**Product**
A rope-hung, self-balancing lift assist with a pneumatic gripper for stacks of wire coils. An integrator hangs it from the customer's rail and connects it there.

**Why**
Operators in a wire store move stacks that are too heavy to lift by hand. One person must pick up, turn and set down a whole stack.

**The load**
- Payload 100 kg: up to five coils of 18 kg.
- Each coil has a 300 mm bore, a ring 61 mm wide and 66 mm high, and well-rounded edges. A second size has a 320 mm bore; resetting with hand keys is acceptable.
- Coils lie up to 8 mm off the stack's axis. Stacks stand on a flat floor, 20 mm apart.

**Movement**
- Pick from the floor; set down on tables up to 0.9 m high and withdraw.
- Lift at 14 m/min or more with full payload.
- Turn the load by hand at least 150° each way.
- With a load, some of the control handle always lies 0.9 to 1.7 m above the floor.
- 40 lifts an hour, two shifts, indoors.

**Site**
- Trolley with two 20 mm pins, 150 mm apart, through a hanger 30 mm thick. The pins are 3.0 m above the floor.
- The rail takes 200 kg, product and payload together.
- 230 V single phase, 850 W at most; air at 6 bar.

**Safety**
- Loss of power or air must not release the stack or let it fall.
- The stack can't be released while it hangs.
- Full speed only with a hand on the handle; emergency stop on the tool.
- To be assessed to EN 14238.

**Volume and cost**
- 40 a year, with small changes from site to site.
- Middle of the market: cost matters, but less than uptime and safe holding.

**Design reasoning**

**Getting under the stack**

The 20 mm between stacks decides the gripper. Arms from outside would need toes that reach about 30 mm in, to the middle of the ring, and couldn't draw them back in that gap, so I work from the bore. An expanding mandrel could hold by friction, but 981 N at a friction of 0.2 with a factor of two needs 981 × 2 / 0.2 = 9.8 kN of spreading force, and coils lying 8 mm out of line wouldn't share it. I carry the stack on its underside instead: four fingers go down the bore, spread in two pairs, and push a toe under the lowest coil from each side.

Drawn in, the toes lie on a radius of 138 mm in a bore of 150 mm, and nothing else that enters the bore passes 141 mm. That leaves 9 mm a side, enough for coils 8 mm off axis. Each toe is 9.53 mm S355 plate, milled to a 3 mm blade with a 15° ramp. Half the payload, 490 N, acts up to 40 mm from the blade's root, which is 140 mm wide: 490 × 40 / (140 × 3² / 6) = 93 MPa.

Pushing in is the harder case. At a friction of 0.45 the floor resists with 490 × 0.45 and the ramp with 490 × tan(15° + 24°), together about 620 N a jaw. Acetal shoes on the fingers' feet reach a radius of 149 mm when spread, so they centre a lowest coil of 300 mm bore within about 1 mm along the jaws' travel.

Letting go needs care too, because the tool hangs loose and could drag one toe back with the coil still on it. A bar on each toe reaches across the bore. As the jaws close, its nose ends at 140 mm on the far side, beyond the other toe's 138 mm, and pushes the coil off.

**One piston for two jaws**

Two horizontal cylinders would need synchronising to keep the stack centred. I use one upright ISO 21287 cylinder of 63 mm bore and 50 mm stroke, which pushes a crosshead down two guide rods. Two 125 mm links spread the jaws by 54 mm each. At 6 bar the piston gives 1,870 N. The links turn that into 450 N a jaw at the start, about 900 N where the toe meets the coil, and 935 / tan 30° = 1,620 N at the end. The force rises as the work does.

The price is a strong push if a toe stalls. Each finger then sees 810 N about 460 mm below its neck. At 22 mm diameter that is 810 × 460 / 1,045 = 357 MPa, so the fingers are 42CrMo4, to be bought quenched and tempered (yield about 750 MPa), with 5 mm radii at the neck and no thread groove. The same stall puts 1,620 × 0.518 / 2 = 420 N m on each rail carriage, and the link's downward push adds about 10. I choose size 25 with long carriages, good for 570 N m.

For the 320 mm bore each jaw shifts 10 mm on its drive block and the stripper bars move one hole. An M10 screw clamps the jaw; a knob's stud only indexes it.

**Rope, drum and swivel**

I estimate 44 kg of tool on the rope, so the full load is 144 kg, or 1.41 kN. On a single fall the 120 mm drum would need 1,413 × 0.06 = 85 N m, and a hanging load could spin with the rope. Two falls, 70 mm apart, halve the torque to 42 N m. A 750 W servo motor of 2.4 N m through a 35:1 gearbox gives about 77 N m continuously, and 3,000 rpm gives 16 m/min at the load. The 4 mm rope carries 0.7 kN a fall. The drum has one grooved layer and keeps three dead turns at the lowest point.

The drum stands between two 15 mm aluminium walls, on the gearbox's shaft and a self-aligning flanged bearing. That bearing goes on after the walls are tight, so it settles on the drum's axis.

Under the block, two chain links hold a forked shaft. Its nut presses a thrust bearing against a ring load cell, which therefore reads the whole tool and its load. The thrust bearing is rated 22.5 kN. A slip ring and rotary air joint would allow endless turning, but the brief asks for 150°. The spiral hose and cable pass outside instead, and two pins stop the swivel at 166° each way.

**The hand on the handle**

The grip is 405 mm long, on a frame at the gripper's front. It hangs from a 200 N force sensor, which sets the lifting speed. A light beam behind it sees the hand; without a hand the tool only floats, at 50 mm/s at most. Buttons and lamps sit in two boxes on a slotted upright, so the integrator can move them.

Stopping removes the motor's torque, closes the spring-applied brake, cuts the valve coils and vents the tool's air. Pilot check valves then lock the piston. The release coil needs the release buttons of both boxes, and a transistor that conducts only when the load cell reads the bare tool.

**Making and servicing forty a year**

At this volume no part pays for a mould or die. The chassis, deck and covers are laser-cut and bent sheet, welded where they carry load. The rails' seats are milled and the guide rods' holes reamed after welding. Jaws, head, walls and clamps are milled aluminium; shafts, fingers, drum and sheave are turned steel. Cylinder, rails, bearings, valves, motor, gearbox and controls are bought.

The chassis comes first, then toggle, cylinder, rails, jaws and fingers. Next come the valve panel, which is leak-tested before the guard goes on, then head and swivel, handle frame and wiring. The hoist is built aside and the two are joined at the fork screw. Valves and regulator come off from the front. The cylinder's body is in the load path, so changing it means taking the gripper down from the head.

**Against the brief**

Payload: met by calculation, with the toes at 93 of S355's 355 MPa and the drive at 42 of its 77 N m; the proof load is still to be done. Floor and table: met. The toes hang between 1,652 and 3,152 mm below the trolley's pins, so from 3.0 m they reach the floor and rise to 1,348 mm. Clearing a 330 mm stack on a 900 mm table takes 1,230 mm. Speed: met, 16 m/min. Turning: met, 166° each way. Stack spacing: met; the spread toes end 192 mm from the axis, inside the coil's 211 mm. Coil offset: met on paper, but with only 1 mm to spare a side, so how easily the gripper goes in is to be tested. Both bores: met, with hand keys.

Handle height: missed as drawn, because the lift runs on to 1,348 mm. It needs a limit in the drive, which isn't in the model yet. With the toes above 1.08 m the grip's foot would pass 1.7 m, so while the load cell reads a stack, the drive must end the lift with the toes at 1.0 m. The foot is then at 0.62 + 1.0 = 1.62 m, which keeps 80 mm of the grip below 1.7 m, and the toes are still 100 mm above the highest table. The grip spans 0.62 to 1.02 m at the floor and 1.52 to 1.92 m at the highest table. When the empty fingers leave a stack on that table, though, the grip's foot is at about 1.85 m, which is a stretch for a short operator, so a grip that reaches lower is to be tried.

Rail load: not shown yet. The estimate gives 72 + 100 = 172 kg, but it leaves out the rod lock and may be low: deck, drum, gearbox and motor alone take about 21 of the hoist's 28 kg. The drawn pieces are to be summed and the product weighed. Trolley: met; the lugs stand 34.5 mm apart with 20.5 mm holes. Power: met. Lifting takes 1,413 N × 0.27 m/s = 380 W, about 520 W at the motor's input with losses, plus 60 W for the controls. Duty: the motor has the torque, but rope life is to be tested, because the sheave is only 70 / 4 = 17.5 rope diameters. The fingers' necks and threads bend to about 310 × 460 / 1,045 = 136 MPa at a normal push, and their fatigue life is still to be worked out. Holding: missed, because it lasts only while the check valves and the piston's seals are tight. Release lock, hand detection and stop: provided for. All four are to be tested and assessed to EN 14238. Cost: not costed; the bought units and the shop's hours have yet to be priced.

One weak spot can't stay. There is no mechanical latch on the jaws; holding rests on the check valves and on the stack's weight on the toes, so a leak could let a hanging stack drop. Before release the cylinder needs a spring-applied rod lock whose housing can carry the hanging load, tested with a full stack and the air off. It must lengthen the tool by less than the 1,348 − 1,230 = 118 mm of lift to spare, and the handle must hang lower by as much as it adds. Still to be worked out are the lock's holding force, the longer piston rod, an air feed that opens the lock before the piston moves, and the new runs of the hoses and cables above it. The model has neither the rod lock nor the lowered handle.

Two others stay open. The fingers bend about 2.3 mm at a normal push, which uses up most of the flat beyond the coil's lowest line, so picking needs trials on the customer's floor, and thicker fingers or a longer flat if they fail. Rope and links pass no tilting moment, so an off-centre load tilts the whole tool, as does the handle's weight at the front. Both tilts must be calculated, and the tool balanced to suit.

design.py (build123d, millimetres) builds the pieces and their assembly, and ends with product, the parts list, where each made piece names the folder of its shop programs. Its other words: bodies: what moves as one, the first standing still; joins: how the copies of a body hold; joints: a tree, each at 0 in the pose drawn; after: joints that move first; holds_by: the pair that keeps a setting, or hand, or load; loose: taken away before the rest moves; stops: copies that meet at the end of a range; loops: pins that close a linkage; couples: gears, screws, belts and cables; followers: pushed along until they touch; cables: drawn only; order: each copy with the way it comes from, and how far; show: about six seconds of the product at work; stands: false if it is held, hung or bolted down; mounted: what a wall, door or bench holds; slack: loose by nature, but captive; carries: the load of its use; yearly: how many are made in a year; spec: the ratings, loads, sizes and flows of such a product; drives: what moves each axis; tools: tool points with their payload; unit: two parts of one bought reducer or screw. Part 1 of 5:

FILE: design.py
"""Rope-hung self-balancing lift assist with a pneumatic gripper for stacks of wire coils."""

import math
from functools import cache

from build123d import *


# ---------------------------------------------------------------- stock and standards
SHEET, PANEL, STRAP, PLATE, THICK, HEAVY, SLAB = 1.52, 1.9, 3.04, 4.76, 6.35, 9.53, 12.7  # stock thicknesses
G18 = 9.73  # pipe thread G1/8
PITCH = {3: 0.5, 4: 0.7, 5: 0.8, 6: 1, 8: 1.25, 10: 1.5, 12: 1.5, 16: 1.5, 20: 1.5, 24: 1.5, G18: 0.907}  # fine threads from M12 up
CLEAR = {3: 3.4, 4: 4.5, 5: 5.5, 6: 6.6, 8: 9, 10: 11}  # clearance holes
SINK = {4: 8, 5: 10, 6: 11, 8: 15}  # counterbores for cap screws
LEAD = 0.5  # lead-in chamfer
EDGE = 0.3  # edge break of cut sheet
PRESS = 0.03  # interference of a press fit
SLIP = 0.06  # play of a pilot
TIGHT = 0.02  # a seat under its pin, key or bearing
JOURNAL = 0.01  # a bearing's turning ring on or in its seat, k5 or N6
SQUEEZE, STRETCH = 0.15, 0.03  # of a gasket's thickness, and of a rubber grip's bore
B6001, B6004 = (12, 17.1, 28, 8), (20, 27, 42, 12)  # ball bearings: bore, inner ring, outside, width

# ---------------------------------------------------------------- axes
LIFT_UP, LIFT_DOWN = 500, 1000  # travel from the drawn height, at which the toes lie on z = 0
CLEAR_LIFT = 380  # draws the fingers out of a stack
STROKE = 50  # piston
BLOCK_TURN = 30  # hoist and pulley block against the tool

# ---------------------------------------------------------------- the load
COIL_BORE, COIL_W, COIL_H, COIL_ROUND, COIL_STRANDS, COIL_WIRE, BAND_W, BAND_T = 300, 61, 66, 27, 26, 1, 12, 1.5
COILS = [(0, 82), (-8, 11), (-1, 70), (-5, 30), (8, 117)]  # from the lowest up: shift along x, angle of the first band

# ---------------------------------------------------------------- fingers and jaws
TOE_HEEL, TOE_HALF, TOE_CLEAR, TOE_STEP, TOE_BLADE, TOE_NOSE, TOE_RAMP = 16, 70, 12, 95, 3, 0.8, 15  # toes
STRIP_R, STRIP_Y, STRIP_LOW, STRIP_BAR, STRIP_FACE, STRIP_TOP, STRIP_SCREW = 140, 8, 13, 35, 72, 110, -8  # strippers
SHOE_D, SHOE_FACE, SHOE_H = 54, 35, 50  # shoes on the fingers' feet
FINGER_X, FINGER_Y, FINGER_D, FINGER_M, FINGER_THREAD = 109, 55, 25.4, 24, 37
FINGER_NECK, FINGER_NECK_FLAT, FINGER_NECK_R, FINGER_NUT = 22, 4, 5, (31.75, 18)  # the nut: across flats, height
SLEEVE_D, SLEEVE_L = 28, 396
JAW_Z, JAW_T, JAW_X0, JAW_X1, JAW_HALF = 484, 22, 61.5, 150, 74  # jaw plates
FINGER_Z = HEAVY
FINGER_L = round(JAW_Z + JAW_T - 1 - FINGER_Z)
FINGER_NECK_Z = FINGER_L - FINGER_THREAD - FINGER_NECK_R
KNOB_X, KNOB_STEP, KNOB_D, KNOB_H, KNOB_STUD = 69, 10, 25, 25, 32
DRIVE_W, DRIVE_KEY, DRIVE_TAIL, DRIVE_HEAD, DRIVE_SCREW_X = 24, 3, 15, 12, 98  # drive blocks
RAIL_Y, RAIL_L, RAIL_PITCH, RAIL_W, RAIL_H, RAIL_GRIP, RAIL_SEAT = 40, 360, 60, 23, 22, 13, 2  # profile rail 25 with low carriages
CARRIAGE_X, CARRIAGE_H, CARRIAGE_HOLES, CARRIAGE_SINK, CARRIAGE_STOP = 113, 36, (50, 35), 13, (183, 22)
LINK_L, LINK_ANGLE, LINK_W, LINK_T, LINK_PIN, LINK_BUSH, FORK_W = 125, 30, 22, 7.94, 10, 14, 10.2  # toggle links, whose bushes alone touch the forks
BUSH_L, BUSH_PLAY = 10, 0.08  # 0.04 is left on an m6 pin once the bush is pressed in
LINK_RUN, LINK_RISE = LINK_L * math.cos(math.radians(LINK_ANGLE)), LINK_L * math.sin(math.radians(LINK_ANGLE))
JAW_STROKE = LINK_RUN - math.sqrt(LINK_L**2 - (LINK_RISE + STROKE) ** 2)
UPPER_PIN_X, LOWER_PIN_Z = 28, JAW_Z + JAW_T + 14
LOWER_PIN_X, UPPER_PIN_Z = UPPER_PIN_X + LINK_RUN, LOWER_PIN_Z + LINK_RISE
CROSS_T, CROSS_PIN_H, GUIDE_Y, GUIDE_D, GUIDE_BUSH = 34, 16, 31, 12, 18  # crosshead and guide rods
CROSS_Z = UPPER_PIN_Z - CROSS_PIN_H
FLOAT_D, FLOAT_SIDE, FLOAT_END, GUIDE_L, GUIDE_SHORT = 15, 0.5, 0.3, 154, 2  # the crosshead floats on the rod; the guide rods end under the cylinder
TOE_R, TOE_CENTRE = COIL_BORE / 2 - TOE_CLEAR, JAW_STROKE - FINGER_X

# ---------------------------------------------------------------- chassis
BASE_Z, BASE_T, BASE_HALF, BASE_Y = JAW_Z + JAW_T + CARRIAGE_H - RAIL_SEAT, 12, 200, 62
SIDE_Y, SIDE_TOP, SIDE_NECK, SIDE_SHOULDER, SIDE_HIP = 50, 696, 133, 658, 592
SIDE_Z, SIDE_FACE = BASE_Z + BASE_T, SIDE_Y + PLATE
BRIDGE_TOP, BRIDGE_HALF, BRIDGE_TAB = 699, 60, 60
COVER_HALF, COVER_LIP_Y, COVER_LIP_Z, COVER_KNEE, COVER_NECK, COVER_TOP = 205, 104, 483, 534, 572, 591
COVER_SCREWS = [(-80, 583), (80, 583)]
END_LAP, END_SCREW_Y = 24, 20  # end covers
CYL_E, CYL_L, CYL_TG, CYL_ROD, CYL_WH, CYL_PORT = 75.5, 99, 56.5, 16, 8, 8.2  # ISO 21287 cylinder 63 x 50
CYL_TOP, ROD_END = BRIDGE_TOP + CYL_L, BRIDGE_TOP - CYL_WH - STROKE
EXTENSION_L = ROD_END - CROSS_Z - CROSS_T

# ---------------------------------------------------------------- pneumatic panel
PANEL_HALF, PANEL_Z0, PANEL_Z1, PANEL_Y = 131, 592, 691, -SIDE_FACE - STRAP
PANEL_SCREWS, SPARE_HOLES = [(-117, 681), (117, 681), (0, 600), (-84, 656)], [(-76, 604), (-76, 624), (42, 622)]
GUARD_X0, GUARD_X1, GUARD_Z0, GUARD_Z1, GUARD_T, GUARD_OFF = -73, 149, 578, 788, 3, 60
GUARD_POSTS = [(-40, 599), (40, 599)]
VALVE_X, VALVE_Z, VALVE_W, VALVE_H, VALVE_D, COIL_L = 1, 641, 48, 44, 30, 23
VALVE_HOLES = [(-16, -10), (16, -10)]
REG_X, REG_Z, REG_W, REG_D, REG_TOP = 99, 615, 24, 22, 27
REG_HOLES = [(-7, 22), (7, 22)]
CHECK_REACH, CHECK_L, CHECK_BRANCH, CHECK_TILT = 50, 58, 32, 10

# ---------------------------------------------------------------- coupling, stem and head
FLANGE_W = 84
COUPLING_Z, COUPLING_D, COUPLING_BACK, COUPLING_GAP = CYL_TOP + SLAB, 48, 21, 0.5
NECK_Z, NECK_L, NECK_D = 839, 32, 20
COUPLING_SCREWS = [(x, z) for x in (-15.5, 15.5) for z in (9, 23)]
COUPLING_FEET = [(-17, 12), (17, 12)]
STEM_D, STEM_Z, STEM_SPIGOT, KEY_W, KEY_L, KEY_SEAT, KEY_WAY, KEY_AT = 25.4, COUPLING_Z + 1.3, 20, 6, 12, 3.5, 2.8, 7.5
CLOCK_PIN, CLOCK_PIN_L, CLOCK_Z = 5, 16, COUPLING_Z + 14  # a dowel sets the gripper square to the head
GRIP_Z, GRIP_D, FOOT_D = 890, 33, 56
HEAD_Z, HEAD_W, HEAD_H, HEAD_FRONT, HEAD_BACK = 1020, 128, 67, -68, 46
HEAD_ROOM, HEAD_ROOM_R, HEAD_RIM, HEAD_RECESS, HEAD_RECESS_R = (114, 42), 10, 3, 4, 3.5
HEAD_MID, FACE_Y = HEAD_Z + HEAD_H / 2, HEAD_FRONT + HEAD_RECESS - PANEL
HEAD_SCREWS = [(x, z) for x in (-54, 54) for z in (-25.5, 25.5)]
COLLAR_H, COLLAR_PILOT, COLLAR_SCREW = 15, 40, 21.5
STOP_X, WINDOW_X, WINDOW, WINDOW_T, BUTTON_HOLE = -34, 39, (35, 34), 1, 22.3
KEYPAD, KEYPAD_Y, KEYPAD_HOLE = (22, 30, 51), -18, 10
SOCKET_X, BOARD_T, HEAD_POST, TOOL_POST, LOOP_R = 20, 1.6, 18, 10, 13
TIE_W, TIE_T, TIE_HEAD, TIE_BUNDLE, TIE_TUBE = 2.5, 1, (3.6, 5, 4.7), 19.2, 6.2  # cable ties on the feed tube
HEAD_BOARD, TOOL_BOARD, BOARD_EDGE = (96, 38), (108, 50), 4.5
HEAD_JACKS = {"hoist": (24.8, -13), "link": (-30.3, -13), "stop": (-30, 13), "cell": (0, 13), "display": (30, 13), "left key": (-42, 0), "right key": (42, 0)}
TOOL_JACKS = {"link": (32, -19), "handle": (5.25, -19), "valves": (-28, -19), "boxes": (-30, 19)}

# ---------------------------------------------------------------- swivel
SWIVEL_Z, SWIVEL_H, SWIVEL_X, SWIVEL_Y, SWIVEL_FLAT = HEAD_Z + HEAD_H, 62, 63, 50, 25
SWIVEL_PILOT, SWIVEL_BORE, SWIVEL_ROOF, CELL_H, THRUST_H = 60, 52, 42, 14, 14
SWIVEL_SCREWS = [(x, y) for x in (-38, 38) for y in (-28, 28)]
CAP_D, CAP_H, CAP_SEAT, CAP_ROOM, CAP_SCREW = 74, 27, SWIVEL_H - 2, 12, 31
SHAFT_D, SHAFT_HEAD, SHAFT_TIP, SHAFT_TOP, FORK_FLATS, FORK_SLOT, FORK_BOLT = 20, 28, -12, 108, 16, 6, 99
CASTLE_HEX, CASTLE_H, CASTLE_PIN, CASTLE_PIN_Z = 16, 22, 4, -5.5  # DIN 935 nut M20 x 1.5
YAW_PIN, YAW_PIN_R, YAW_PIN_Z = 5, 21, CAP_SEAT + 6  # yaw stop
YAW = 180 - math.degrees(math.asin(YAW_PIN / YAW_PIN_R))
HOSE_ARM_T, HOSE_ARM_W, HOSE_ARM_KNEE, HOSE_ARM_L, HOSE_ARM_ANGLE, HOSE_ARM_SCREW = 2.66, 14, 64, 60, 55, 52

# ---------------------------------------------------------------- pulley block
CHAIN_WIRE, CHAIN_PITCH, CHAIN_IN, BOLT_D = 5, 32, 10, 8
CHEEK_HALF, CHEEK_TOP, CHEEK_FLAT, CHEEK_SIDE, CHEEK_T, CHEEK_GAP, CHEEK_BEVEL, CHEEK_BOLT = 41, 62, 22, 36, 22, 10, 8, 48
CHEEK_SINK = 10
CHAIN_Z = SWIVEL_Z + FORK_BOLT - BOLT_D / 2 + CHAIN_PITCH / 2
BLOCK_Z = CHAIN_Z + 1.5 * CHAIN_PITCH - BOLT_D / 2 + CHEEK_BOLT
ROPE_D, FALL_X, SHEAVE_D, SHEAVE_W, AXLE_L = 4, 35, 78, 18, 33
SHEAVE_GROOVE, SHEAVE_FLARE, SHEAVE_GUARD = 4.4, 45, 1.5  # ISO 16625 rope groove: its diameter and opening; the rim's gap to the cheeks' pads
AXLE_PLAY, SHEAVE_FLOAT = 0.01, 0.1  # the standing inner rings slide on the axle, g6, and have end play

# ---------------------------------------------------------------- handle frame
TUBE_D, TUBE_Y, TUBE_Z, TUBE_END, FRAME_TILT = 25.4, -60, 1120, 238, 10
ARM_FRONT, ARM_BACK, ARM_H = -80, 22, 53
ARM_SCREWS = [(y, z) for y in (-14, 12) for z in (-17, 17)]
CLAMP_W, CLAMP_L, CLAMP_GAP, CLAMP_H, CLAMP_LUG, CLAMP_BOLT = 22, 56, 4, 23, 10, 20
HEAD_SLOT, NUT_SLOT = 9, 8.1  # the bolt's head turns in its slot; the other holds an ISO 7040 M5 nut by its flats
FRAME_X, FRAME_H = 213, 562
TUBE_WALL, PLUG_D, PLUG_L, SPIGOT_L, SPIGOT_PIN = 2.6, 20, 32, 28, 16  # inside the tubes
PLUG_PIN, PLUG_PIN_L, PLUG_PIN_SINK = 11, 8, 0.2
UPRIGHT_X, UPRIGHT_TURN, UPRIGHT_W, UPRIGHT_D, UPRIGHT_END = -99, -20, 25, SHEET + 9, -544
SLOT_FIRST, SLOT_PITCH, SLOT_COUNT, SLOT = -36, 20, 26, (12, 6.5)
POST_T, POST_W, POST_L, POST_STEP, POST_SCREWS = 12, 20, 40, 15, (-39, -54)
POST_X = SHEET + POST_T / 2  # the clamp's screw behind the upright's web
FOOT_TOP, FOOT_SCREWS, BAR_SCREWS = -484, (-495, -515), (-154, -124)
BOX, BOX_FRONT, BOX_RIM, BOX_GASKET, BOX_HOLES, BOX_SCREW, BUTTON_PITCH = (56, 152, 60), -21, 3.5, 4, (44, 140), 30, 44
BOX_Z, BOX_X, BOX_GLAND = (-126, -424), -UPRIGHT_D - BOX[0] / 2, (4, 34)
HANDLE_TURN, JAW_CLAMP, JAW_CLAMP_Z, JAW_CLAMP_SCREW, JAW_CLAMP_SPARE = -20, (50, 20, 22), (-47, -547), 18, 15
SENSOR_D, SENSOR_TOP, SENSOR_H, SENSOR_ROOF, SENSOR_BORE, SENSOR_CELL = 84, -62, 38, 14, 72, 20
SENSOR_SCREW, SENSOR_SCREW_Z, SENSOR_GLAND, SENSOR_GLAND_Z = -62, -28, 160, -22
RING_Z, RING_H, RING_SCREW = SENSOR_TOP - SENSOR_ROOF - SENSOR_CELL, 10, 26
HANDLE_D, HANDLE_WALL, HANDLE_SEAT, HANDLE_SLEEVE, HANDLE_SECTION = 31.75, 1.6, 31, 37, 135
DISC_D, DISC_T, DISC_Z = 56, 12, -514
HANDLE_L = RING_Z - DISC_Z + DISC_T / 2
BEAM_W, BEAM_BACK, BEAM_T, BEAM_L, BEAM_HOLE, BRACKET_SINK = 52, 52, 8, (104, 62), 12, 9.5

# ---------------------------------------------------------------- junction box
JUNCTION, JUNCTION_Y, JUNCTION_Z, JUNCTION_R, JUNCTION_RIM, JUNCTION_GASKET = (100, 70, 140), 77, 928, 6, 7, 6
JUNCTION_TIES = [(y * (JUNCTION[1] / 2 - SHEET - JUNCTION_R), z * (JUNCTION[2] / 2 - SHEET - JUNCTION_R)) for y in (-1, 1) for z in (-1, 1)]
JUNCTION_GLAND_X, JUNCTION_GLAND_Y, JUNCTION_PLUG, JUNCTION_PLUG_Z = 32, 11, (23, 28, 48), 26
STAY_W, STAY_X, STAY_FOOT, STAY_Y, STAY_TOP = 40, 11, 31, 46, 65

# ---------------------------------------------------------------- hoist
LIMIT_L, LIMIT_PUSH, LIMIT_TRAVEL = 65, 2, 25  # the block trips the limit switch so far under the hoist
BUFFER_D, BUFFER_BORE, BUFFER_L, BUFFER_PAD, BUFFER_SCREW = 44, 24, 42, 8, 17  # 15 further up it meets the buffer
BELL_D, BELL_L, BELL_FLANGE, BELL_BORE, BELL_FLARE, BELL_R, ROPE_STOP_L = 12, 14, 4, 4.8, 10, 45, 16  # at the rope's dead end
HOIST_Z = BLOCK_Z + CHEEK_TOP + LIFT_UP + LIMIT_L
DRUM_D, DRUM_FLANGE, DRUM_BORE, DRUM_L, DRUM_HUB, DRUM_RIM, DRUM_SCREW, DRUM_Y, DRUM_Z = 120, 138, 90, 98, 38, 5, 51, -38, 105
DRUM_X, ROPE_PITCH, ROPE_TURNS, ROPE_CHORD, ROPE_HOLE, ROPE_TAIL = DRUM_D / 2 - FALL_X, 5, 8.5, 46, 4.8, 20
GROOVE_D, GROOVE_DEPTH, GROOVE_RUN_OUT, ROPE_SCREW_X = 5, 1.5, 10, 6
ROPE_SPOT, ROPE_SPOT_X = 8, 28  # the spot face at the rope hole's mouth
ROPE_Y = 7  # where the rope leaves the drum, so that the fleet angle stays within 1.6 degrees over the whole lift
ROPE_START = ROPE_Y + ROPE_PITCH * ROPE_TURNS - DRUM_Y  # along the drum
LIFT_RATE = math.radians(DRUM_D / 4)  # on two falls, for each degree of the drum
BEARING_Y, GEAR_Y, WALL_T, WALL_HALF, WALL_TOP, WALL_SCREW = -50, 64, 15, 75, 190, 50  # the walls' inner faces
FLOOR_Y, FLOOR_L = (BEARING_Y + GEAR_Y) / 2, GEAR_Y - BEARING_Y + 2 * WALL_T + 20
UNIT_A, UNIT_W, UNIT_E, UNIT_HOLE, UNIT_G, UNIT_HUB = 113, 60, 90, 12, 12, 25.5  # flanged bearing unit FL 204: its housing
UNIT_BORE, UNIT_RIM, UNIT_B, UNIT_I, UNIT_SHORT, UNIT_SEAT, UNIT_END, UNIT_GRUB_ANGLES = 20, 28.2, 31, 15, 12.7, 47, 4.8, (-150, -30)  # and its insert
ROLLER_D, ROLLER_NECK, ROLLER_PIN, ROLLER_PIN_L, ROLLER_GAP, ROLLER_ANGLES = 25.4, 11, 8, 8, 0.5, (150, 330)
GEAR_RATIO, GEAR_W, GEAR_L, GEAR_PILOT, GEAR_PCD, GEAR_SHAFT = 35, 90, 120, 80, 100, 22
MOTOR_W, MOTOR_L, MOTOR_PILOT, MOTOR_PCD, MOTOR_SHAFT, BRAKE_L, ENCODER_L, MOTOR_SOCKET = 80, 92, 70, 90, 19, 36, 24, 48
DECK_HALF, DECK_Y0, DECK_Y1, DECK_SKIRT, HOOD_H, HOOD_SCREW_Z, HOOD_SCREW_Y = 100, -355, 370, 128, 150, 139, (-245, 10, 260)
HOOD_PLAY = 1  # a side, for the bends' tolerance and the coats; its screws stand where the sheet gives
HOOD_HALF = DECK_HALF + HOOD_PLAY + SHEET
DECK_TOP = WALL_TOP + PLATE
LUG_X, LUG_Y, LUG_HALF, LUG_EYE, LUG_HOLE = 22, (0, 150), 40, 40, 20.5  # the hoist's weight lies between the two pairs
GUIDE_AT, GUIDE_SLOT, GUIDE_SCREW, GUIDE_T, HOSE_R, LEAD_R = (-FALL_X, 12), 68, 43, 10, 77, 53
FLOOR_GLAND = (32, -38)
SERVO_DRIVE, SUPPLY, RELAY = (60, 170, 150), (40, 130, 98), (23, 100, 115)
CONTROLS_X, TERMINALS_Y = (-28, 35, 78), -275  # the terminals face the deck's open end, with 80 for plugs
DUMP, DUMP_AT, DUMP_INLET, DUMP_SCREW = (30, 40, 96), (75, -140), 50, 12
INLET_AT = [(100, -330), (75, -88)]  # mains, air
FUSE_AT, FUSE_HOLE, FUSE_L, DECK_EARTHS, HOOD_EARTH = (103, -295), 12.3, 36, [(45, -340), (105, -250)], (103, -185)

UP, DOWN = (Align.CENTER, Align.CENTER, Align.MIN), (Align.CENTER, Align.CENTER, Align.MAX)
CUT = Mode.SUBTRACT
RIGHT, LEFT, BACK, FRONT, ABOVE, BELOW = (1, 0, 0), (-1, 0, 0), (0, 1, 0), (0, -1, 0), (0, 0, 1), (0, 0, -1)
SIDES = (-1, 1)

# ---------------------------------------------------------------- shoulder screw ISO 7379 in the swivel's fork
FORK_D = 8  # shoulder diameter, h8
FORK_L = 16  # shoulder length, +0.25 / 0
FORK_M = 6  # thread, major diameter
FORK_PITCH = 1  # thread pitch
FORK_B = 11  # thread length below the shoulder, neck included
FORK_NECK = 4.58  # neck diameter between thread and shoulder
FORK_NECKW = 2.6  # neck length, without thread
FORK_RELIEF = 2  # grinding relief under the head, where the shoulder doesn't guide
FORK_HEAD = 13  # head diameter
FORK_K = 5.5  # head height
FORK_HEX = 4  # hexagon socket, across flats
FORK_SOCKET = 3.3  # socket depth


# ================================================================ features
def seat(point, normal, x_dir=None):
    """A place on a face: its z points out of the face."""
    return Plane(point, x_dir=x_dir, z_dir=normal).location


def facing(normal, *points):
    return Locations(*[seat(p, normal) for p in points])


def polar(radius, angle, z=0.0):
    return (radius * math.cos(math.radians(angle)), radius * math.sin(math.radians(angle)), z)


def square(x, y):
    """Four points, x by y apart."""
    return [(i * x / 2, j * y / 2) for i in SIDES for j in SIDES]


def bore(d, depth, lead=0.0):
    """A hole down from each current location, with a lead-in at its mouth."""
    Cylinder(d / 2, depth, align=DOWN, mode=CUT)
    if lead:
        Cone(d / 2, d / 2 + lead, lead, align=DOWN, mode=CUT)


def tapped(d, depth):
    """A blind thread, and the tap drill's hole three pitches deeper."""
    bore(d, depth)
    bore(round(d - PITCH[d] + 0.01, 1), depth + 3 * PITCH[d])


def counterbored(d, sink, depth):
    bore(SINK[d], sink)
    bore(CLEAR[d], depth)


def countersunk(d, depth):
    """For ISO 10642."""
    bore(CLEAR[d], depth, (2.24 * d - CLEAR[d]) / 2)


def half_section(*points):
    """The (radius, z) outline of a turned piece; a third number rounds that corner."""
    with BuildSketch() as section:
        Polygon(*[p[:2] for p in points], align=None)
        for r, z, radius in (p for p in points if len(p) == 3):
            fillet(section.vertices().sort_by_distance((r, z, 0))[0], radius)
    return Plane.XZ * section.sketch


def strip(points, t, r):
    """The section of a sheet of thickness t that lies left of the line through the points, bent to the inside radius r."""
    line = [Vector(p) for p in points]
    ways = [(b - a).normalized() for a, b in zip(line, line[1:])]
    lefts = [Vector(-w.Y, w.X) for w in ways]
    other = [p + (a + b) * t / (1 + a.dot(b)) for p, a, b in zip(line, [lefts[0], *lefts], [*lefts, lefts[-1]])]
    with BuildSketch() as section:
        Polygon(*line, *other[::-1], align=None)
        for k in range(1, len(line) - 1):
            left = ways[k - 1].cross(ways[k]).Z > 0
            fillet(section.vertices().sort_by_distance(line[k])[0], r + t * left)
            fillet(section.vertices().sort_by_distance(other[k])[0], r + t * (not left))
    return section.sketch


def edges_broken(blank, t):
    """A piece of sheet t thick that is too long for the tumbler: its cut edges are brushed off on both faces. Round holes stay square, to seat screws."""
    with BuildPart() as part:
        add(blank)
        normals = {edge: [] for edge in part.edges()}
        for face in part.faces():
            for edge in face.edges():
                normals[edge].append(face.normal_at(edge @ 0.5))
        square_edges = [edge for edge, sides in normals.items() if abs(sides[0].dot(sides[-1])) < 0.1]
        chamfer([edge for edge in square_edges if not edge.is_closed and abs(edge.length - t) > 0.01], EDGE)
    return part.part


def hexagon(across, z, height):
    with BuildSketch(Plane.XY.offset(z)) as section:
        RegularPolygon(across / 2, 6, major_radius=False)
    extrude(section.sketch, amount=height)


def tube(d, inside, length):
    with BuildPart() as part:
        with BuildSketch():
            Circle(d / 2)
            Circle(inside / 2, mode=CUT)
        extrude(amount=length)
    return part.part


def board_holes(size):
    return square(size[0] - 2 * BOARD_EDGE, size[1] - 2 * BOARD_EDGE)


# ================================================================ fingers, jaws and linkage
STRIP_SCREWS = [STRIP_SCREW + 2 * KNOB_STEP * k for k in range(3)]  # the first two hold the stripper for coils of 300 bore, the last two for 320


def make_toe():
    """Its tip is an arc that clears the coil's bore when the jaws are drawn in; its blade slides under the lowest coil, which then lies on the flat."""
    run = 1 / math.tan(math.radians(TOE_RAMP))
    with BuildPart() as toe:
        with BuildSketch() as outline:
            with Locations((TOE_CENTRE, 0)):
                Circle(TOE_R)
            with Locations((-TOE_HEEL, 0)):
                Rectangle(COIL_BORE, 2 * TOE_HALF, align=(Align.MIN, Align.CENTER), mode=Mode.INTERSECT)
            fillet(outline.vertices().filter_by(lambda v: abs(v.Y) > 1), 12)
        extrude(amount=HEAVY)
        with Locations((TOE_CENTRE, 0, TOE_BLADE)):
            add(tube(4 * TOE_R, 2 * TOE_STEP, HEAVY), rotation=(0, 0, 180), mode=CUT)
        with Locations((TOE_CENTRE, 0, 0)):
            Cone(TOE_R + TOE_NOSE * run, TOE_R - (HEAVY - TOE_NOSE) * run, HEAVY, rotation=(0, 0, 180), align=UP, mode=Mode.INTERSECT)
        with facing(BELOW, (0, -FINGER_Y, 0), (0, FINGER_Y, 0)):
            countersunk(10, HEAVY)
        with facing(BELOW, *[(x, STRIP_Y, 0) for x in STRIP_SCREWS[:2]]):
            countersunk(5, HEAVY)
    return toe.part


def make_stripper():
    """Stands on one toe and reaches across the bore: as the jaws draw in, its nose pushes the stack off the other toe. x counts from the fingers, y from the toe's sole."""
    nose, tail = TOE_CENTRE - STRIP_R, STRIP_SCREWS[-1] + 6
    with BuildPart() as stripper:
        with BuildSketch() as outline:
            Polygon((tail, HEAVY), (tail, STRIP_BAR), (nose + 45, STRIP_BAR), (nose + 26, STRIP_TOP), (nose + 14, STRIP_TOP), (nose, STRIP_FACE), (nose, STRIP_LOW),
                    (-TOE_HEEL - 8, STRIP_LOW), (-TOE_HEEL, HEAVY), align=None)
            fillet(outline.vertices().filter_by(lambda v: v.Y > STRIP_LOW + 1), 5)
        extrude(amount=HEAVY)
        with facing(FRONT, *[(x, HEAVY, HEAVY / 2) for x in STRIP_SCREWS]):
            tapped(5, 12)
    return stripper.part


def make_finger():
    """Its thread ends in a neck with wide radii, and no groove."""
    r, crest = FINGER_D / 2, FINGER_M / 2
    with BuildPart() as finger:
        revolve(half_section((0, 0), (r - 1, 0), (r, 1), (r, FINGER_NECK_Z), (crest, FINGER_NECK_Z), (crest, FINGER_L - 1.2), (crest - 1.2, FINGER_L), (0, FINGER_L)), Axis.Z)
        with BuildSketch(Plane.XZ):
            with Locations((FINGER_NECK / 2 + r, FINGER_NECK_Z)):
                RectangleRounded(FINGER_D, FINGER_NECK_FLAT + 2 * FINGER_NECK_R, FINGER_NECK_R)
        revolve(axis=Axis.Z, mode=CUT)
        with facing(BELOW, (0, 0, 0)):
            tapped(10, 24)
    return finger.part


def make_finger_nut():
    return nut(FINGER_M, *FINGER_NUT)


def make_finger_shoe():
    """With the jaws spread, the four shoes centre the lowest coil within 1 mm."""
    r, hole = SHOE_D / 2, (FINGER_D - 0.1) / 2
    with BuildPart() as shoe:
        revolve(half_section((hole, 0), (r - 2, 0), (r, 2), (r, SHOE_FACE), (SLEEVE_D / 2 + 2, SHOE_H), (hole + LEAD, SHOE_H), (hole, SHOE_H - LEAD)), Axis.Z)
    return shoe.part


def make_finger_sleeve():
    return tube(SLEEVE_D, FINGER_D * (1 - STRETCH), SLEEVE_L)


def make_jaw():
    with BuildPart() as jaw:
        with BuildSketch():
            with Locations(((JAW_X0 + JAW_X1) / 2, 0)):
                RectangleRounded(JAW_X1 - JAW_X0, 2 * JAW_HALF, 10)
        extrude(amount=JAW_T)
        with Locations((JAW_X1, 0, JAW_T)):
            Box(2 * JAW_X1, DRIVE_W + 0.1, DRIVE_KEY, align=DOWN, mode=CUT)  # keys the drive block
        with facing(BELOW, *[(FINGER_X, s * FINGER_Y, 0) for s in SIDES]):
            bore(FINGER_M, JAW_T)
        with BuildSketch():
            with Locations((DRIVE_SCREW_X - KNOB_STEP / 2, 0)):
                SlotCenterToCenter(KNOB_STEP, CLEAR[10])  # its ends are the two bore settings
        extrude(amount=JAW_T, mode=CUT)
        with facing(BELOW, (KNOB_X, 0, 0)):
            bore(8.2, JAW_T)
        with facing(BELOW, *[(CARRIAGE_X + x, s * RAIL_Y + y, 0) for s in SIDES for x, y in square(*CARRIAGE_HOLES)]):
            counterbored(6, CARRIAGE_SINK, JAW_T)
    return jaw.part


def make_drive_block():
    """The origin is the link's pin. An M10 screw clamps it to the jaw; the knob's stud only indexes the setting."""
    bottom, tail = JAW_Z + JAW_T - DRIVE_KEY - LOWER_PIN_Z, JAW_X0 - LOWER_PIN_X
    with BuildPart() as block:
        with BuildSketch(Plane.XZ):
            Polygon((tail, bottom), (13, bottom), (13, DRIVE_HEAD), (-13, DRIVE_HEAD), (-13, bottom + DRIVE_TAIL), (tail, bottom + DRIVE_TAIL), align=None)
        extrude(amount=DRIVE_W / 2, both=True)
        with BuildSketch(Plane.XY.offset(-LINK_W / 2 - 1)):
            SlotCenterToCenter(48, FORK_W)
        extrude(amount=30, mode=CUT)
        with facing(FRONT, (0, -DRIVE_W / 2, 0)):
            bore(LINK_PIN - PRESS, DRIVE_W, LEAD)
        with Locations(*[(x - LOWER_PIN_X, 0, bottom + DRIVE_TAIL) for x in (KNOB_X, KNOB_X + KNOB_STEP)]):
            bore(8, DRIVE_TAIL)  # the knob's thread for coils of 300 bore, and of 320
        with Locations((DRIVE_SCREW_X - LOWER_PIN_X, 0, bottom + DRIVE_TAIL)):
            bore(10, DRIVE_TAIL)
    return block.part


def make_link():
    with BuildPart() as link:
        with BuildSketch():
            with Locations((LINK_L / 2, 0)):
                SlotCenterToCenter(LINK_L, LINK_W)
            with Locations((0, 0), (LINK_L, 0)):
                Circle(LINK_BUSH / 2, mode=CUT)
        extrude(amount=LINK_T)
    return link.part


def make_link_bush():
    r, hole = (LINK_BUSH + PRESS) / 2, (LINK_PIN + BUSH_PLAY) / 2
    with BuildPart() as bush:
        revolve(half_section((hole, 0), (r, 0), (r, BUSH_L - 0.3), (r - 0.3, BUSH_L), (hole + 0.3, BUSH_L), (hole, BUSH_L - 0.3)), Axis.Z)
    return bush.part


def make_crosshead():
    with BuildPart() as head:
        with BuildSketch() as outline:
            RectangleRounded(2 * UPPER_PIN_X + 24, DRIVE_W, 2)
            SlotCenterToCenter(2 * GUIDE_Y, GUIDE_BUSH + 9, rotation=90)
            fillet([v for v in outline.vertices() if abs(abs(v.Y) - DRIVE_W / 2) < 0.01 and abs(v.X) < UPPER_PIN_X], 5.5)
            with Locations((-UPPER_PIN_X - 5, 0), (UPPER_PIN_X + 5, 0)):
                SlotOverall(40, FORK_W, mode=CUT)
        extrude(amount=CROSS_T)
        with Locations((0, 0, CROSS_T)):
            bore(FLOAT_D + 2 * FLOAT_SIDE, CROSS_T)
        with Locations((0, -GUIDE_Y, CROSS_T), (0, GUIDE_Y, CROSS_T)):
            bore(GUIDE_BUSH, CROSS_T, LEAD)
        with facing(FRONT, *[(s * UPPER_PIN_X, -DRIVE_W / 2, CROSS_PIN_H) for s in SIDES]):
            bore(LINK_PIN - PRESS, DRIVE_W, LEAD)
    return head.part


def make_rod_extension():
    """The rod's screw clamps its spigot, on which the crosshead floats: the guide rods alone take the side load."""
    top, cup, r, foot = EXTENSION_L + 3, (CYL_ROD + 0.1) / 2, FLOAT_D / 2, -CROSS_T - FLOAT_END
    with BuildPart() as extension:
        revolve(half_section((5.25, foot), (r - 0.3, foot), (r, foot + 0.3), (r, 0), (10.5, 0), (11, LEAD), (11, top - LEAD), (10.5, top), (cup + LEAD, top), (cup, top - LEAD), (cup, EXTENSION_L),
                             (5.25, EXTENSION_L)), Axis.Z)
    return extension.part


# ================================================================ chassis and panel
RAIL_XS = [(k - 2.5) * RAIL_PITCH for k in range(6)]
RAIL_STOPS = square(*[2 * v for v in CARRIAGE_STOP])


def end_threads(x, z):
    for s in SIDES:
        with facing((s, 0, 0), (s * x, -END_SCREW_Y, z), (s * x, END_SCREW_Y, z)):
            tapped(4, 8)


def base_plate_blank():
    with BuildPart() as plate:
        with BuildSketch():
            RectangleRounded(2 * BASE_HALF, 2 * BASE_Y, 6)
            with Locations((-100, 0), (100, 0)):
                SlotOverall(130, 30, mode=CUT)  # the links swing here
            Circle(11, mode=CUT)  # the piston rod's screw and washer go in here
        extrude(amount=BASE_T)
        with facing(BELOW, *square(CYL_TG, CYL_TG)):
            bore(14, BASE_T)  # the cylinder's screws go in here
        with Locations((0, -RAIL_Y), (0, RAIL_Y)):
            Box(2 * BASE_HALF, RAIL_W + SLIP, RAIL_SEAT, align=UP, mode=CUT)  # the rails' seats set them parallel
        with facing(BELOW, *[(x, s * RAIL_Y) for x in RAIL_XS for s in SIDES], *RAIL_STOPS):
            bore(6, BASE_T)
        with Locations((0, -GUIDE_Y, BASE_T), (0, GUIDE_Y, BASE_T)):
            bore(GUIDE_D - PRESS, BASE_T)  # reamed in line with the bridge after welding
        end_threads(BASE_HALF, BASE_T / 2)
    return plate.part


def make_base_plate():
    with BuildPart() as plate:
        add(base_plate_blank())
        chamfer(plate.faces().sort_by(Axis.Z)[-1].outer_wire().edges(), EDGE)
    return plate.part


def side_plate(threads):
    """Lies in the xz plane's coordinates, from the base plate up; threads: (size, points)."""
    hip, shoulder, top = (z - SIDE_Z for z in (SIDE_HIP, SIDE_SHOULDER, SIDE_TOP))
    half = [(BASE_HALF, 0), (BASE_HALF, hip), (SIDE_NECK, shoulder), (SIDE_NECK, top)]
    with BuildPart() as plate:
        with BuildSketch() as outline:
            Polygon(*half, *[(-x, y) for x, y in half[::-1]], align=None)
            fillet(outline.vertices().filter_by(lambda v: v.Y > 1), 4)
            with Locations((0, BRIDGE_TOP - SLAB - SIDE_Z)):
                Rectangle(BRIDGE_TAB + 0.2, SLAB, align=(Align.CENTER, Align.MIN), mode=CUT)  # seats the bridge for welding
            for d, points in threads:
                with Locations(*[(x, z - SIDE_Z) for x, z in points]):
                    Circle(d / 2, mode=CUT)
        extrude(amount=PLATE)
    return plate.part


VALVE_SCREWS = [(VALVE_X + x, VALVE_Z + z) for x, z in VALVE_HOLES]
REG_SCREWS = [(REG_X + x, REG_Z + z) for x, z in REG_HOLES]


def front_side_blank():
    return side_plate([(5, COVER_SCREWS + PANEL_SCREWS + GUARD_POSTS), (4, VALVE_SCREWS + REG_SCREWS)])


def make_front_side():
    return edges_broken(front_side_blank(), PLATE)


def rear_side_blank():
    return side_plate([(5, COVER_SCREWS)])


def make_rear_side():
    return edges_broken(rear_side_blank(), PLATE)


def make_bridge():
    with BuildPart() as bridge:
        with BuildSketch():
            Rectangle(2 * BRIDGE_HALF, 2 * SIDE_Y)
            Rectangle(BRIDGE_TAB, 2 * SIDE_FACE - 1)
            Circle(13, mode=CUT)
            with Locations(*square(CYL_TG, CYL_TG)):
                Circle(CLEAR[8] / 2, mode=CUT)
            with Locations((0, -GUIDE_Y), (0, GUIDE_Y)):
                Circle((GUIDE_D + 0.03) / 2, mode=CUT)
        extrude(amount=SLAB)
        end_threads(BRIDGE_HALF, SLAB / 2)
    return bridge.part


END_SCREWS = [(x + PANEL, s * END_SCREW_Y, z) for x, z in ((BRIDGE_HALF, BRIDGE_TOP - SLAB / 2), (BASE_HALF, BASE_Z + BASE_T / 2)) for s in SIDES]


def make_end_cover():
    """Keeps hands out of the toggle, between the side plates."""
    line = [(BRIDGE_HALF, BRIDGE_TOP), (BRIDGE_HALF, BRIDGE_TOP - END_LAP), (BASE_HALF, BASE_Z + END_LAP), (BASE_HALF, BASE_Z)]
    with BuildPart() as cover:
        extrude(Plane.XZ * strip(line, PANEL, PANEL), amount=SIDE_Y - 1, both=True)
        with facing(RIGHT, *END_SCREWS):
            bore(CLEAR[4], PANEL)
    return cover.part


def cover_blank():
    """The origin is on the side plate's face, at the lip's lower edge."""
    out = SIDE_FACE - COVER_LIP_Y + PANEL
    line = [(out, 0), (out, COVER_KNEE - COVER_LIP_Z), (0, COVER_NECK - COVER_LIP_Z), (0, COVER_TOP - COVER_LIP_Z)]
    with BuildPart() as cover:
        extrude(Plane.YZ * strip(line, PANEL, PANEL), amount=COVER_HALF, both=True)
        ends = cover.edges().filter_by(Axis.Y).group_by(Axis.Z)
        fillet(ends[0] + ends[-1], 8)
        with facing(FRONT, *[(x, -PANEL, z - COVER_LIP_Z) for x, z in COVER_SCREWS]):
            bore(CLEAR[5], PANEL)
    return cover.part


def make_cover():
    return edges_broken(cover_blank(), PANEL)


def make_valve_plate():
    with BuildPart() as plate:
        with BuildSketch() as outline:
            Rectangle(2 * PANEL_HALF, PANEL_Z1 - PANEL_Z0, align=(Align.CENTER, Align.MIN))
            chamfer(outline.vertices().group_by(Axis.Y)[-1], 8)
            for d, points in ((5, PANEL_SCREWS + GUARD_POSTS), (4, VALVE_SCREWS + REG_SCREWS + SPARE_HOLES)):
                with Locations(*[(x, z - PANEL_Z0) for x, z in points]):
                    Circle(CLEAR[d] / 2, mode=CUT)
        extrude(amount=STRAP)
    return plate.part


def make_guard():
    with BuildPart() as guard:
        with BuildSketch():
            with Locations((GUARD_X0, 0)):
                RectangleRounded(GUARD_X1 - GUARD_X0, GUARD_Z1 - GUARD_Z0, 12, align=Align.MIN)
            with Locations(*[(x, z - GUARD_Z0) for x, z in GUARD_POSTS]):
                Circle(CLEAR[5] / 2, mode=CUT)
        extrude(amount=GUARD_T)
    return guard.part


# ================================================================ coupling, stem and head
def make_tool_flange():
    with BuildPart() as flange:
        with BuildSketch():
            RectangleRounded(FLANGE_W, FLANGE_W, 6)
            with Locations(*square(CYL_TG, CYL_TG)):  # ISO 21287, bore 63
                Circle(CLEAR[8] / 2, mode=CUT)
            with Locations((-STAY_X, STAY_FOOT), (STAY_X, STAY_FOOT)):
                Circle(2.5, mode=CUT)
        extrude(amount=SLAB)
        with facing(BELOW, *COUPLING_FEET):
            countersunk(8, SLAB)
    return flange.part


def make_coupling_body():
    """The stem's head hooks under the ledge of its seat."""
    ledge = NECK_Z - COUPLING_Z
    with BuildPart() as body:
        with Locations((0, COUPLING_GAP, 0)):
            Box(COUPLING_D + 2, COUPLING_BACK - COUPLING_GAP, ledge + NECK_L, align=(Align.CENTER, Align.MIN, Align.MIN))
        with facing(BELOW, (0, 0, 0)):
            bore(NECK_D, ledge + NECK_L)
            bore(STEM_D + 0.6, ledge)
        with facing(BELOW, *COUPLING_FEET):
            tapped(8, 16)
        with facing(FRONT, *[(x, COUPLING_GAP, ledge + z) for x, z in COUPLING_SCREWS]):
            bore(6, COUPLING_BACK)
        with facing(BACK, (0, COUPLING_BACK, CLOCK_Z - COUPLING_Z)):
            bore(CLOCK_PIN - TIGHT, COUPLING_BACK)
    return body.part


def make_coupling_cap():
    with BuildPart() as cap:
        with BuildSketch():
            Circle(COUPLING_D / 2)
            Circle(NECK_D / 2, mode=CUT)
            with Locations((0, -COUPLING_GAP)):
                Rectangle(2 * COUPLING_D, COUPLING_D, align=(Align.CENTER, Align.MIN), mode=CUT)
        extrude(amount=NECK_L)
        with facing(FRONT, *[(x, -COUPLING_D / 2, z) for x, z in COUPLING_SCREWS]):
            counterbored(6, COUPLING_D / 2 - 11, COUPLING_D / 2)
    return cap.part


STEM_SHOULDER = HEAD_Z - COLLAR_H - STEM_Z
STEM_SEAT = STEM_SHOULDER + COLLAR_H + 3  # under the castle nut
STEM_L, STEM_PIN_Z = STEM_SEAT + CASTLE_H + 4, STEM_SEAT + CASTLE_H - 2.5


def make_stem():
    """A pinned castle nut draws its shoulder against the collar."""
    r, neck, pin = STEM_D / 2, NECK_Z - STEM_Z, (STEM_SPIGOT - 0.03) / 2
    with BuildPart() as stem:
        revolve(half_section((0, 0), (r - 1, 0), (r, 1), (r, neck), (NECK_D / 2, neck), (NECK_D / 2, neck + NECK_L + 0.1), (r, neck + NECK_L + 0.1), (r, STEM_SHOULDER),
                             (pin, STEM_SHOULDER), (pin, STEM_SEAT - 2), (8.9, STEM_SEAT - 2), (8.9, STEM_SEAT + 1), (pin, STEM_SEAT + 1), (pin, STEM_L - 1.2), (pin - 1.2, STEM_L), (0, STEM_L)), Axis.Z)
        with facing(RIGHT, (r, 0, STEM_PIN_Z)):
            bore(CASTLE_PIN, STEM_D)
        with facing(BACK, (0, r, CLOCK_Z - STEM_Z)):
            bore(CLOCK_PIN + 0.1, 10)
        with facing(FRONT, (0, r - 10, CLOCK_Z - STEM_Z)):
            Cone((CLOCK_PIN + 0.1) / 2, 0, 0.3 * CLOCK_PIN, align=UP, mode=CUT)
        with BuildSketch(Plane.YZ.offset(STEM_SPIGOT / 2 - KEY_SEAT)):  # DIN 6885 keyseat
            with Locations((0, STEM_SHOULDER + KEY_AT)):
                SlotOverall(KEY_L, KEY_W - TIGHT, rotation=90)
        extrude(amount=KEY_W, mode=CUT)
    return stem.part


def make_stem_collar():
    """The origin is on the head's underside."""
    r, pilot = STEM_SPIGOT / 2, (COLLAR_PILOT - SLIP) / 2
    with BuildPart() as collar:
        revolve(half_section((r, 3), (r, LEAD - COLLAR_H), (r + LEAD, -COLLAR_H), (GRIP_D / 2, -COLLAR_H), (25, -11), (25, -9), (36.5, -9), (37.5, -8), (37.5, -4), (40, -4), (40, 0),
                             (pilot, 0), (pilot, 3 - LEAD), (pilot - LEAD, 3)), Axis.Z)
        with Locations((0, 0, 3)):
            Box(r + KEY_WAY, KEY_W, COLLAR_H + 3, align=(Align.MIN, Align.CENTER, Align.MAX), mode=CUT)  # DIN 6885 keyway
        with facing(BELOW, *[(x, y, -9) for x, y in square(2 * COLLAR_SCREW, 2 * COLLAR_SCREW)]):
            counterbored(5, 5, 9)
    return collar.part


def make_end_washer():
    return tube(30, CLEAR[8], 4)


def make_grip_foot():
    r, h = STEM_D / 2 + 0.1, GRIP_Z - NECK_Z - NECK_L
    with BuildPart() as foot:
        revolve(half_section((r, 0), (FOOT_D / 2 - 1, 0), (FOOT_D / 2, 1), (FOOT_D / 2, 9), (GRIP_D / 2 + 1, h), (r + LEAD, h), (r, h - LEAD)), Axis.Z)
    return foot.part


def make_head():
    with BuildPart() as head:
        with BuildSketch(Plane.XZ.offset(-HEAD_BACK)):
            RectangleRounded(HEAD_W, HEAD_H, 6)
            RectangleRounded(*HEAD_ROOM, HEAD_ROOM_R, mode=CUT)
        extrude(amount=HEAD_BACK - HEAD_FRONT)
        with BuildSketch(Plane.XZ.offset(-HEAD_FRONT)):
            RectangleRounded(HEAD_W - 2 * HEAD_RIM, HEAD_H - 2 * HEAD_RIM, HEAD_RECESS_R)
        extrude(amount=-HEAD_RECESS, mode=CUT)
        for way, y in ((FRONT, HEAD_FRONT + HEAD_RECESS), (BACK, HEAD_BACK)):
            with facing(way, *[(x, y, z) for x, z in HEAD_SCREWS]):
                tapped(4, 10)
        with Locations((0, 0, HEAD_H / 2)):
            bore(SWIVEL_PILOT, 20, LEAD)
            with Locations(*SWIVEL_SCREWS):
                bore(6, 20)
        with facing(BELOW, (0, 0, -HEAD_H / 2)):
            bore(COLLAR_PILOT, 20, LEAD)
            with Locations(*square(2 * COLLAR_SCREW, 2 * COLLAR_SCREW)):
                bore(5, 20)
        for s in SIDES:
            with facing((s, 0, 0), *[(s * HEAD_W / 2, KEYPAD_Y, z * KEYPAD_HOLE) for z in SIDES]):
                bore(4, 12)
            with facing((s, 0, 0), (s * HEAD_W / 2, KEYPAD_Y, 0)):
                bore(6, 12)  # the side key's lead
    return head.part


def make_head_face():
    with BuildPart() as face:
        with BuildSketch():
            RectangleRounded(HEAD_W - 2 * HEAD_RIM - 0.6, HEAD_H - 2 * HEAD_RIM - 0.6, HEAD_RECESS_R)
            with Locations(*HEAD_SCREWS):
                Circle(CLEAR[4] / 2, mode=CUT)
            with Locations((STOP_X, 0)):
                Circle(BUTTON_HOLE / 2, mode=CUT)  # IEC 60947-5-1, 22 mm
            with Locations((WINDOW_X, 0)):
                RectangleRounded(WINDOW[0] - 8, WINDOW[1] - 8, 1, mode=CUT)
        extrude(amount=PANEL)
    return face.part


def make_window():
    with BuildPart() as window:
        with BuildSketch():
            RectangleRounded(*WINDOW, 0.5)
        extrude(amount=WINDOW_T)
    return window.part


def make_head_back():
    with BuildPart() as back:
        with BuildSketch():
            RectangleRounded(HEAD_W, HEAD_H, 6)
            with Locations(*HEAD_SCREWS):
                Circle(CLEAR[4] / 2, mode=CUT)
            with Locations((-SOCKET_X, 0), (SOCKET_X, 0)):
                Circle(8, mode=CUT)  # M16 x 1.5 for the sockets
            with Locations(*board_holes(HEAD_BOARD)):
                Circle(1.5, mode=CUT)
        extrude(amount=PLATE)
    return back.part


def board(size):
    with BuildPart() as part:
        with BuildSketch():
            Rectangle(*size)
            with Locations(*board_holes(size)):
                Circle(1.6, mode=CUT)
        extrude(amount=BOARD_T)
    return part.part


def make_head_board():
    return board(HEAD_BOARD)


def make_tool_board():
    return board(TOOL_BOARD)

# ================================================================ swivel and pulley block
CAP_SCREWS = [polar(CAP_SCREW, a)[:2] for a in (45, 225)]
THRUST_Z = SWIVEL_ROOF - CELL_H - THRUST_H


def make_swivel_housing():
    with BuildPart() as housing:
        with BuildSketch():
            with BuildLine():
                for s in SIDES:
                    Line((s * SWIVEL_X, -SWIVEL_FLAT), (s * SWIVEL_X, SWIVEL_FLAT))
                    ThreePointArc((-SWIVEL_X, s * SWIVEL_FLAT), (0, s * SWIVEL_Y), (SWIVEL_X, s * SWIVEL_FLAT))
            make_face()
        extrude(amount=SWIVEL_H)
        Cylinder((SWIVEL_PILOT - SLIP) / 2, 3, align=DOWN)
        with facing(BELOW, (0, 0, -3)):
            bore(SWIVEL_BORE, SWIVEL_ROOF + 3, LEAD)
        with Locations((0, 0, SWIVEL_H)):
            bore(CAP_D + 0.1, SWIVEL_H - CAP_SEAT)
            with Locations(*SWIVEL_SCREWS):
                counterbored(6, 12, SWIVEL_H)
            with Locations((-HOSE_ARM_SCREW, 0), (HOSE_ARM_SCREW, 0)):
                tapped(4, 9)
        with Locations((0, 0, CAP_SEAT)):
            bore(B6004[2] + TIGHT, B6004[3], LEAD)  # the outer ring slides, and takes no load past the cell
            bore(B6004[2] - 6, CAP_SEAT)
            with Locations(*CAP_SCREWS):
                tapped(4, 10)
        for s in SIDES:
            with facing((s, 0, 0), *[(s * SWIVEL_X, y, TUBE_Z - SWIVEL_Z + z) for y, z in ARM_SCREWS]):
                tapped(6, 12)
    return housing.part


def make_swivel_cap():
    r, hole = CAP_D / 2, SHAFT_HEAD / 2 + 0.5
    with BuildPart() as cap:
        revolve(half_section((SWIVEL_BORE / 2, 0), (r - LEAD, 0), (r, LEAD), (r, CAP_H, 12), (hole, CAP_H), (hole, CAP_ROOM), (SWIVEL_BORE / 2, CAP_ROOM)), Axis.Z)
        with Locations(*[(x, y, CAP_H) for x, y in CAP_SCREWS]):
            counterbored(4, CAP_H - 12, CAP_H)
        with facing(BELOW, polar(YAW_PIN_R, BLOCK_TURN - 90, CAP_ROOM)):
            bore(YAW_PIN - TIGHT, 9)
    return cap.part


def make_swivel_shaft():
    """z counts from the housing's underside."""
    r, big, floor = (SHAFT_D + JOURNAL) / 2, SHAFT_HEAD / 2, CAP_SEAT + CAP_H + 1
    with BuildPart() as shaft:
        revolve(half_section((0, SHAFT_TIP), (r - 1.2, SHAFT_TIP), (r, SHAFT_TIP + 1.2), (r, THRUST_Z - 1.5), (8.9, THRUST_Z - 1.5), (8.9, THRUST_Z + 1.5), (r, THRUST_Z + 1.5),
                             (r, CAP_SEAT), (big, CAP_SEAT), (big, SHAFT_TOP - 2), (big - 2, SHAFT_TOP), (0, SHAFT_TOP)), Axis.Z)
        with BuildSketch(Plane.XY.offset(floor)):
            Rectangle(FORK_SLOT, 2 * SHAFT_HEAD)
            with Locations((FORK_FLATS / 2 + 5, 0), (-FORK_FLATS / 2 - 5, 0)):
                Rectangle(10, 2 * SHAFT_HEAD)
        extrude(amount=SHAFT_TOP, mode=CUT)
        with facing(RIGHT, (FORK_FLATS / 2, 0, FORK_BOLT)):
            bore(BOLT_D + 0.1, FORK_FLATS)
        with facing(BACK, (0, big, YAW_PIN_Z)):
            bore(YAW_PIN - TIGHT, 11)
        with facing(RIGHT, (r, 0, CASTLE_PIN_Z)):
            bore(CASTLE_PIN, 2 * r)
    return shaft.part


HOSE_ARM = Pos(HOSE_ARM_KNEE, 0, 0) * Rot(0, -HOSE_ARM_ANGLE, 0) * Pos(HOSE_ARM_L - 8, 0, 0)  # the clip's hole, on the arm's underside


def make_hose_arm():
    tip = Vector(polar(HOSE_ARM_L, HOSE_ARM_ANGLE)) + Vector(HOSE_ARM_KNEE, 0)
    with BuildPart() as arm:
        extrude(Plane.XZ * strip([(-HOSE_ARM_SCREW - 7, 0), (HOSE_ARM_KNEE, 0), (tip.X, tip.Y)], HOSE_ARM_T, 3), amount=HOSE_ARM_W / 2, both=True)
        Cylinder(SWIVEL_Y + 2, HOSE_ARM_T, align=UP)
        with facing(BELOW, (0, 0, 0)):
            bore(CAP_D + 1, HOSE_ARM_T)
        with facing(BELOW, (-HOSE_ARM_SCREW, 0, 0), (HOSE_ARM_SCREW, 0, 0)):
            bore(CLEAR[4], HOSE_ARM_T)
        with Locations(HOSE_ARM * Pos(0, 0, HOSE_ARM_T)):
            bore(CLEAR[4], HOSE_ARM_T)
    return arm.part


def block_cheek():
    """z = 0 is the block's middle plane, y points up."""
    half = [(CHEEK_FLAT, -CHEEK_TOP), (CHEEK_HALF, -CHEEK_SIDE), (CHEEK_HALF, CHEEK_SIDE), (CHEEK_FLAT, CHEEK_TOP)]
    pad = CHEEK_TOP - SHEAVE_D / 2 - SHEAVE_GUARD
    with BuildPart() as cheek:
        with BuildSketch(Plane.XY.offset(CHEEK_GAP)):
            Polygon(*half, *[(-x, y) for x, y in half[::-1]], align=None)
        extrude(amount=CHEEK_T - CHEEK_GAP)
        chamfer([e for e in cheek.edges().group_by(Axis.Z)[-1] if abs(e.center().X) > 1], CHEEK_BEVEL)
        with Locations((0, CHEEK_TOP - pad / 2), (0, pad / 2 - CHEEK_TOP)):
            Box(2 * CHEEK_FLAT, pad, CHEEK_GAP, align=UP)
        with Locations((0, -CHEEK_BOLT)):
            Box(CHAIN_IN + 2 * CHAIN_WIRE + 3, 2 * pad, CHAIN_WIRE + 1, mode=CUT)  # room for the chain link
        with Locations((0, 0, SHEAVE_W / 2 + SHEAVE_FLOAT)):
            Cylinder(B6001[1] / 2 - 0.5, CHEEK_GAP - SHEAVE_W / 2, align=UP)  # stops the inner ring
        with facing(BELOW, (0, 0, SHEAVE_W / 2 + SHEAVE_FLOAT)):
            bore(B6001[0], 8, LEAD)
        with Locations((0, -CHEEK_BOLT, CHEEK_T), (0, CHEEK_BOLT, CHEEK_T)):
            bore(BOLT_D + 0.1, CHEEK_T)
    return cheek.part


def make_rear_cheek():
    return block_cheek()


def make_front_cheek():
    with BuildPart() as cheek:
        add(block_cheek())
        with Locations((0, -CHEEK_BOLT, CHEEK_T), (0, CHEEK_BOLT, CHEEK_T)):
            bore(SINK[8], CHEEK_SINK)
    return cheek.part


def make_sheave():
    r, w, seat_r, rib, groove = SHEAVE_D / 2, SHEAVE_W / 2, (B6001[2] - JOURNAL) / 2, SHEAVE_W / 2 - B6001[3], SHEAVE_GROOVE / 2
    root, flank = FALL_X - ROPE_D / 2, math.radians(SHEAVE_FLARE / 2)
    apex = root + groove - groove / math.sin(flank)
    half = [(seat_r - 2, rib), (seat_r, rib), (seat_r, w - LEAD), (seat_r + LEAD, w), (r - 1, w), (r, w - 1), (r, (r - apex) * math.tan(flank))]
    with BuildPart() as sheave:
        revolve(half_section(*half, (apex, 0, groove), *[(x, -z) for x, z in half[::-1]]), Axis.Z)
    return sheave.part


def make_sheave_axle():
    r, end, rib = (B6001[0] - AXLE_PLAY) / 2, AXLE_L / 2, SHEAVE_W / 2 - B6001[3] - SHEAVE_FLOAT
    half = [(7.5, rib), (r, rib), (r, end - LEAD), (r - LEAD, end), (0, end)]
    with BuildPart() as axle:
        revolve(half_section(*half, *[(x, -z) for x, z in half[::-1]]), Axis.Z)
    return axle.part


# ================================================================ handle frame
def make_arm_flange():
    """x is the tool's y, y its z from the cross tube's axis."""
    with BuildPart() as flange:
        with BuildSketch():
            with Locations(((ARM_FRONT + ARM_BACK) / 2, 0)):
                RectangleRounded(ARM_BACK - ARM_FRONT, ARM_H, 8)
            with Locations(*ARM_SCREWS):
                Circle(CLEAR[6] / 2, mode=CUT)
        extrude(amount=THICK)
    return flange.part


ARM_L = TUBE_END - 2 - SWIVEL_X - THICK
FRAME_L = FRAME_H - CLAMP_H
TUBE_BORE = TUBE_D - 2 * TUBE_WALL


def make_arm_tube():
    return tube(TUBE_D, TUBE_BORE, ARM_L)


def clamp_shell(slot):
    """The origin is on the cross tube's axis, which runs along x."""
    with BuildPart() as shell:
        with BuildSketch(Plane.YZ):
            with Locations((0, CLAMP_GAP)):
                Rectangle(CLAMP_L, CLAMP_H - CLAMP_GAP, align=(Align.CENTER, Align.MIN))
            Circle(TUBE_D / 2, mode=CUT)
        extrude(amount=CLAMP_W / 2, both=True)
        with BuildSketch(Plane.XY.offset(CLAMP_LUG)):
            with Locations((0, -CLAMP_BOLT - 10), (0, CLAMP_BOLT + 10)):
                SlotCenterToCenter(23, slot, rotation=90)
        extrude(amount=CLAMP_H, mode=CUT)
        with facing(BELOW, (0, -CLAMP_BOLT, 0), (0, CLAMP_BOLT, 0)):
            bore(CLEAR[5], CLAMP_H)
    return shell.part


def clamp_half(slot):
    with BuildPart() as half:
        add(clamp_shell(slot))
        with facing(BELOW, (0, 0, 0)):
            counterbored(6, CLAMP_H - 4, CLAMP_H)
    return half.part


def make_clamp_half():
    return clamp_half(HEAD_SLOT)


def make_upright_saddle():
    return clamp_half(NUT_SLOT)


def make_tube_saddle():
    """Its spigot is bonded into the frame tube with retaining compound, and pinned."""
    with BuildPart() as saddle:
        add(clamp_shell(NUT_SLOT))
        with Locations((0, 0, CLAMP_H)):
            Cylinder(PLUG_D / 2, SPIGOT_L, align=UP)
        chamfer(saddle.edges().group_by(Axis.Z)[-1], LEAD)
        with facing(RIGHT, (PLUG_D / 2, 0, CLAMP_H + SPIGOT_PIN)):
            bore(4 - TIGHT, PLUG_D)
    return saddle.part


def make_frame_tube():
    """The rail, and the core of the handle."""
    with BuildPart() as part:
        add(tube(TUBE_D, TUBE_BORE, FRAME_L))
        with facing(FRONT, (0, -TUBE_D / 2, PLUG_PIN)):
            bore(4, TUBE_D)
        with facing(RIGHT, (TUBE_D / 2, 0, FRAME_L - SPIGOT_PIN)):
            bore(4, TUBE_D)  # cross pin
    return part.part


def make_frame_plug():
    """Bonded and pinned in the tube's foot, it takes the lower bar's screw."""
    r = PLUG_D / 2
    with BuildPart() as plug:
        revolve(half_section((0, 0), (r - LEAD, 0), (r, LEAD), (r, PLUG_L - 1), (r - 1, PLUG_L), (0, PLUG_L)), Axis.Z)
        with facing(BELOW, (0, 0, 0)):
            tapped(6, 14)
        for s in SIDES:
            with facing((0, s, 0), (0, s * r, PLUG_PIN)):
                bore(4 - TIGHT, 6.2)
    return plug.part
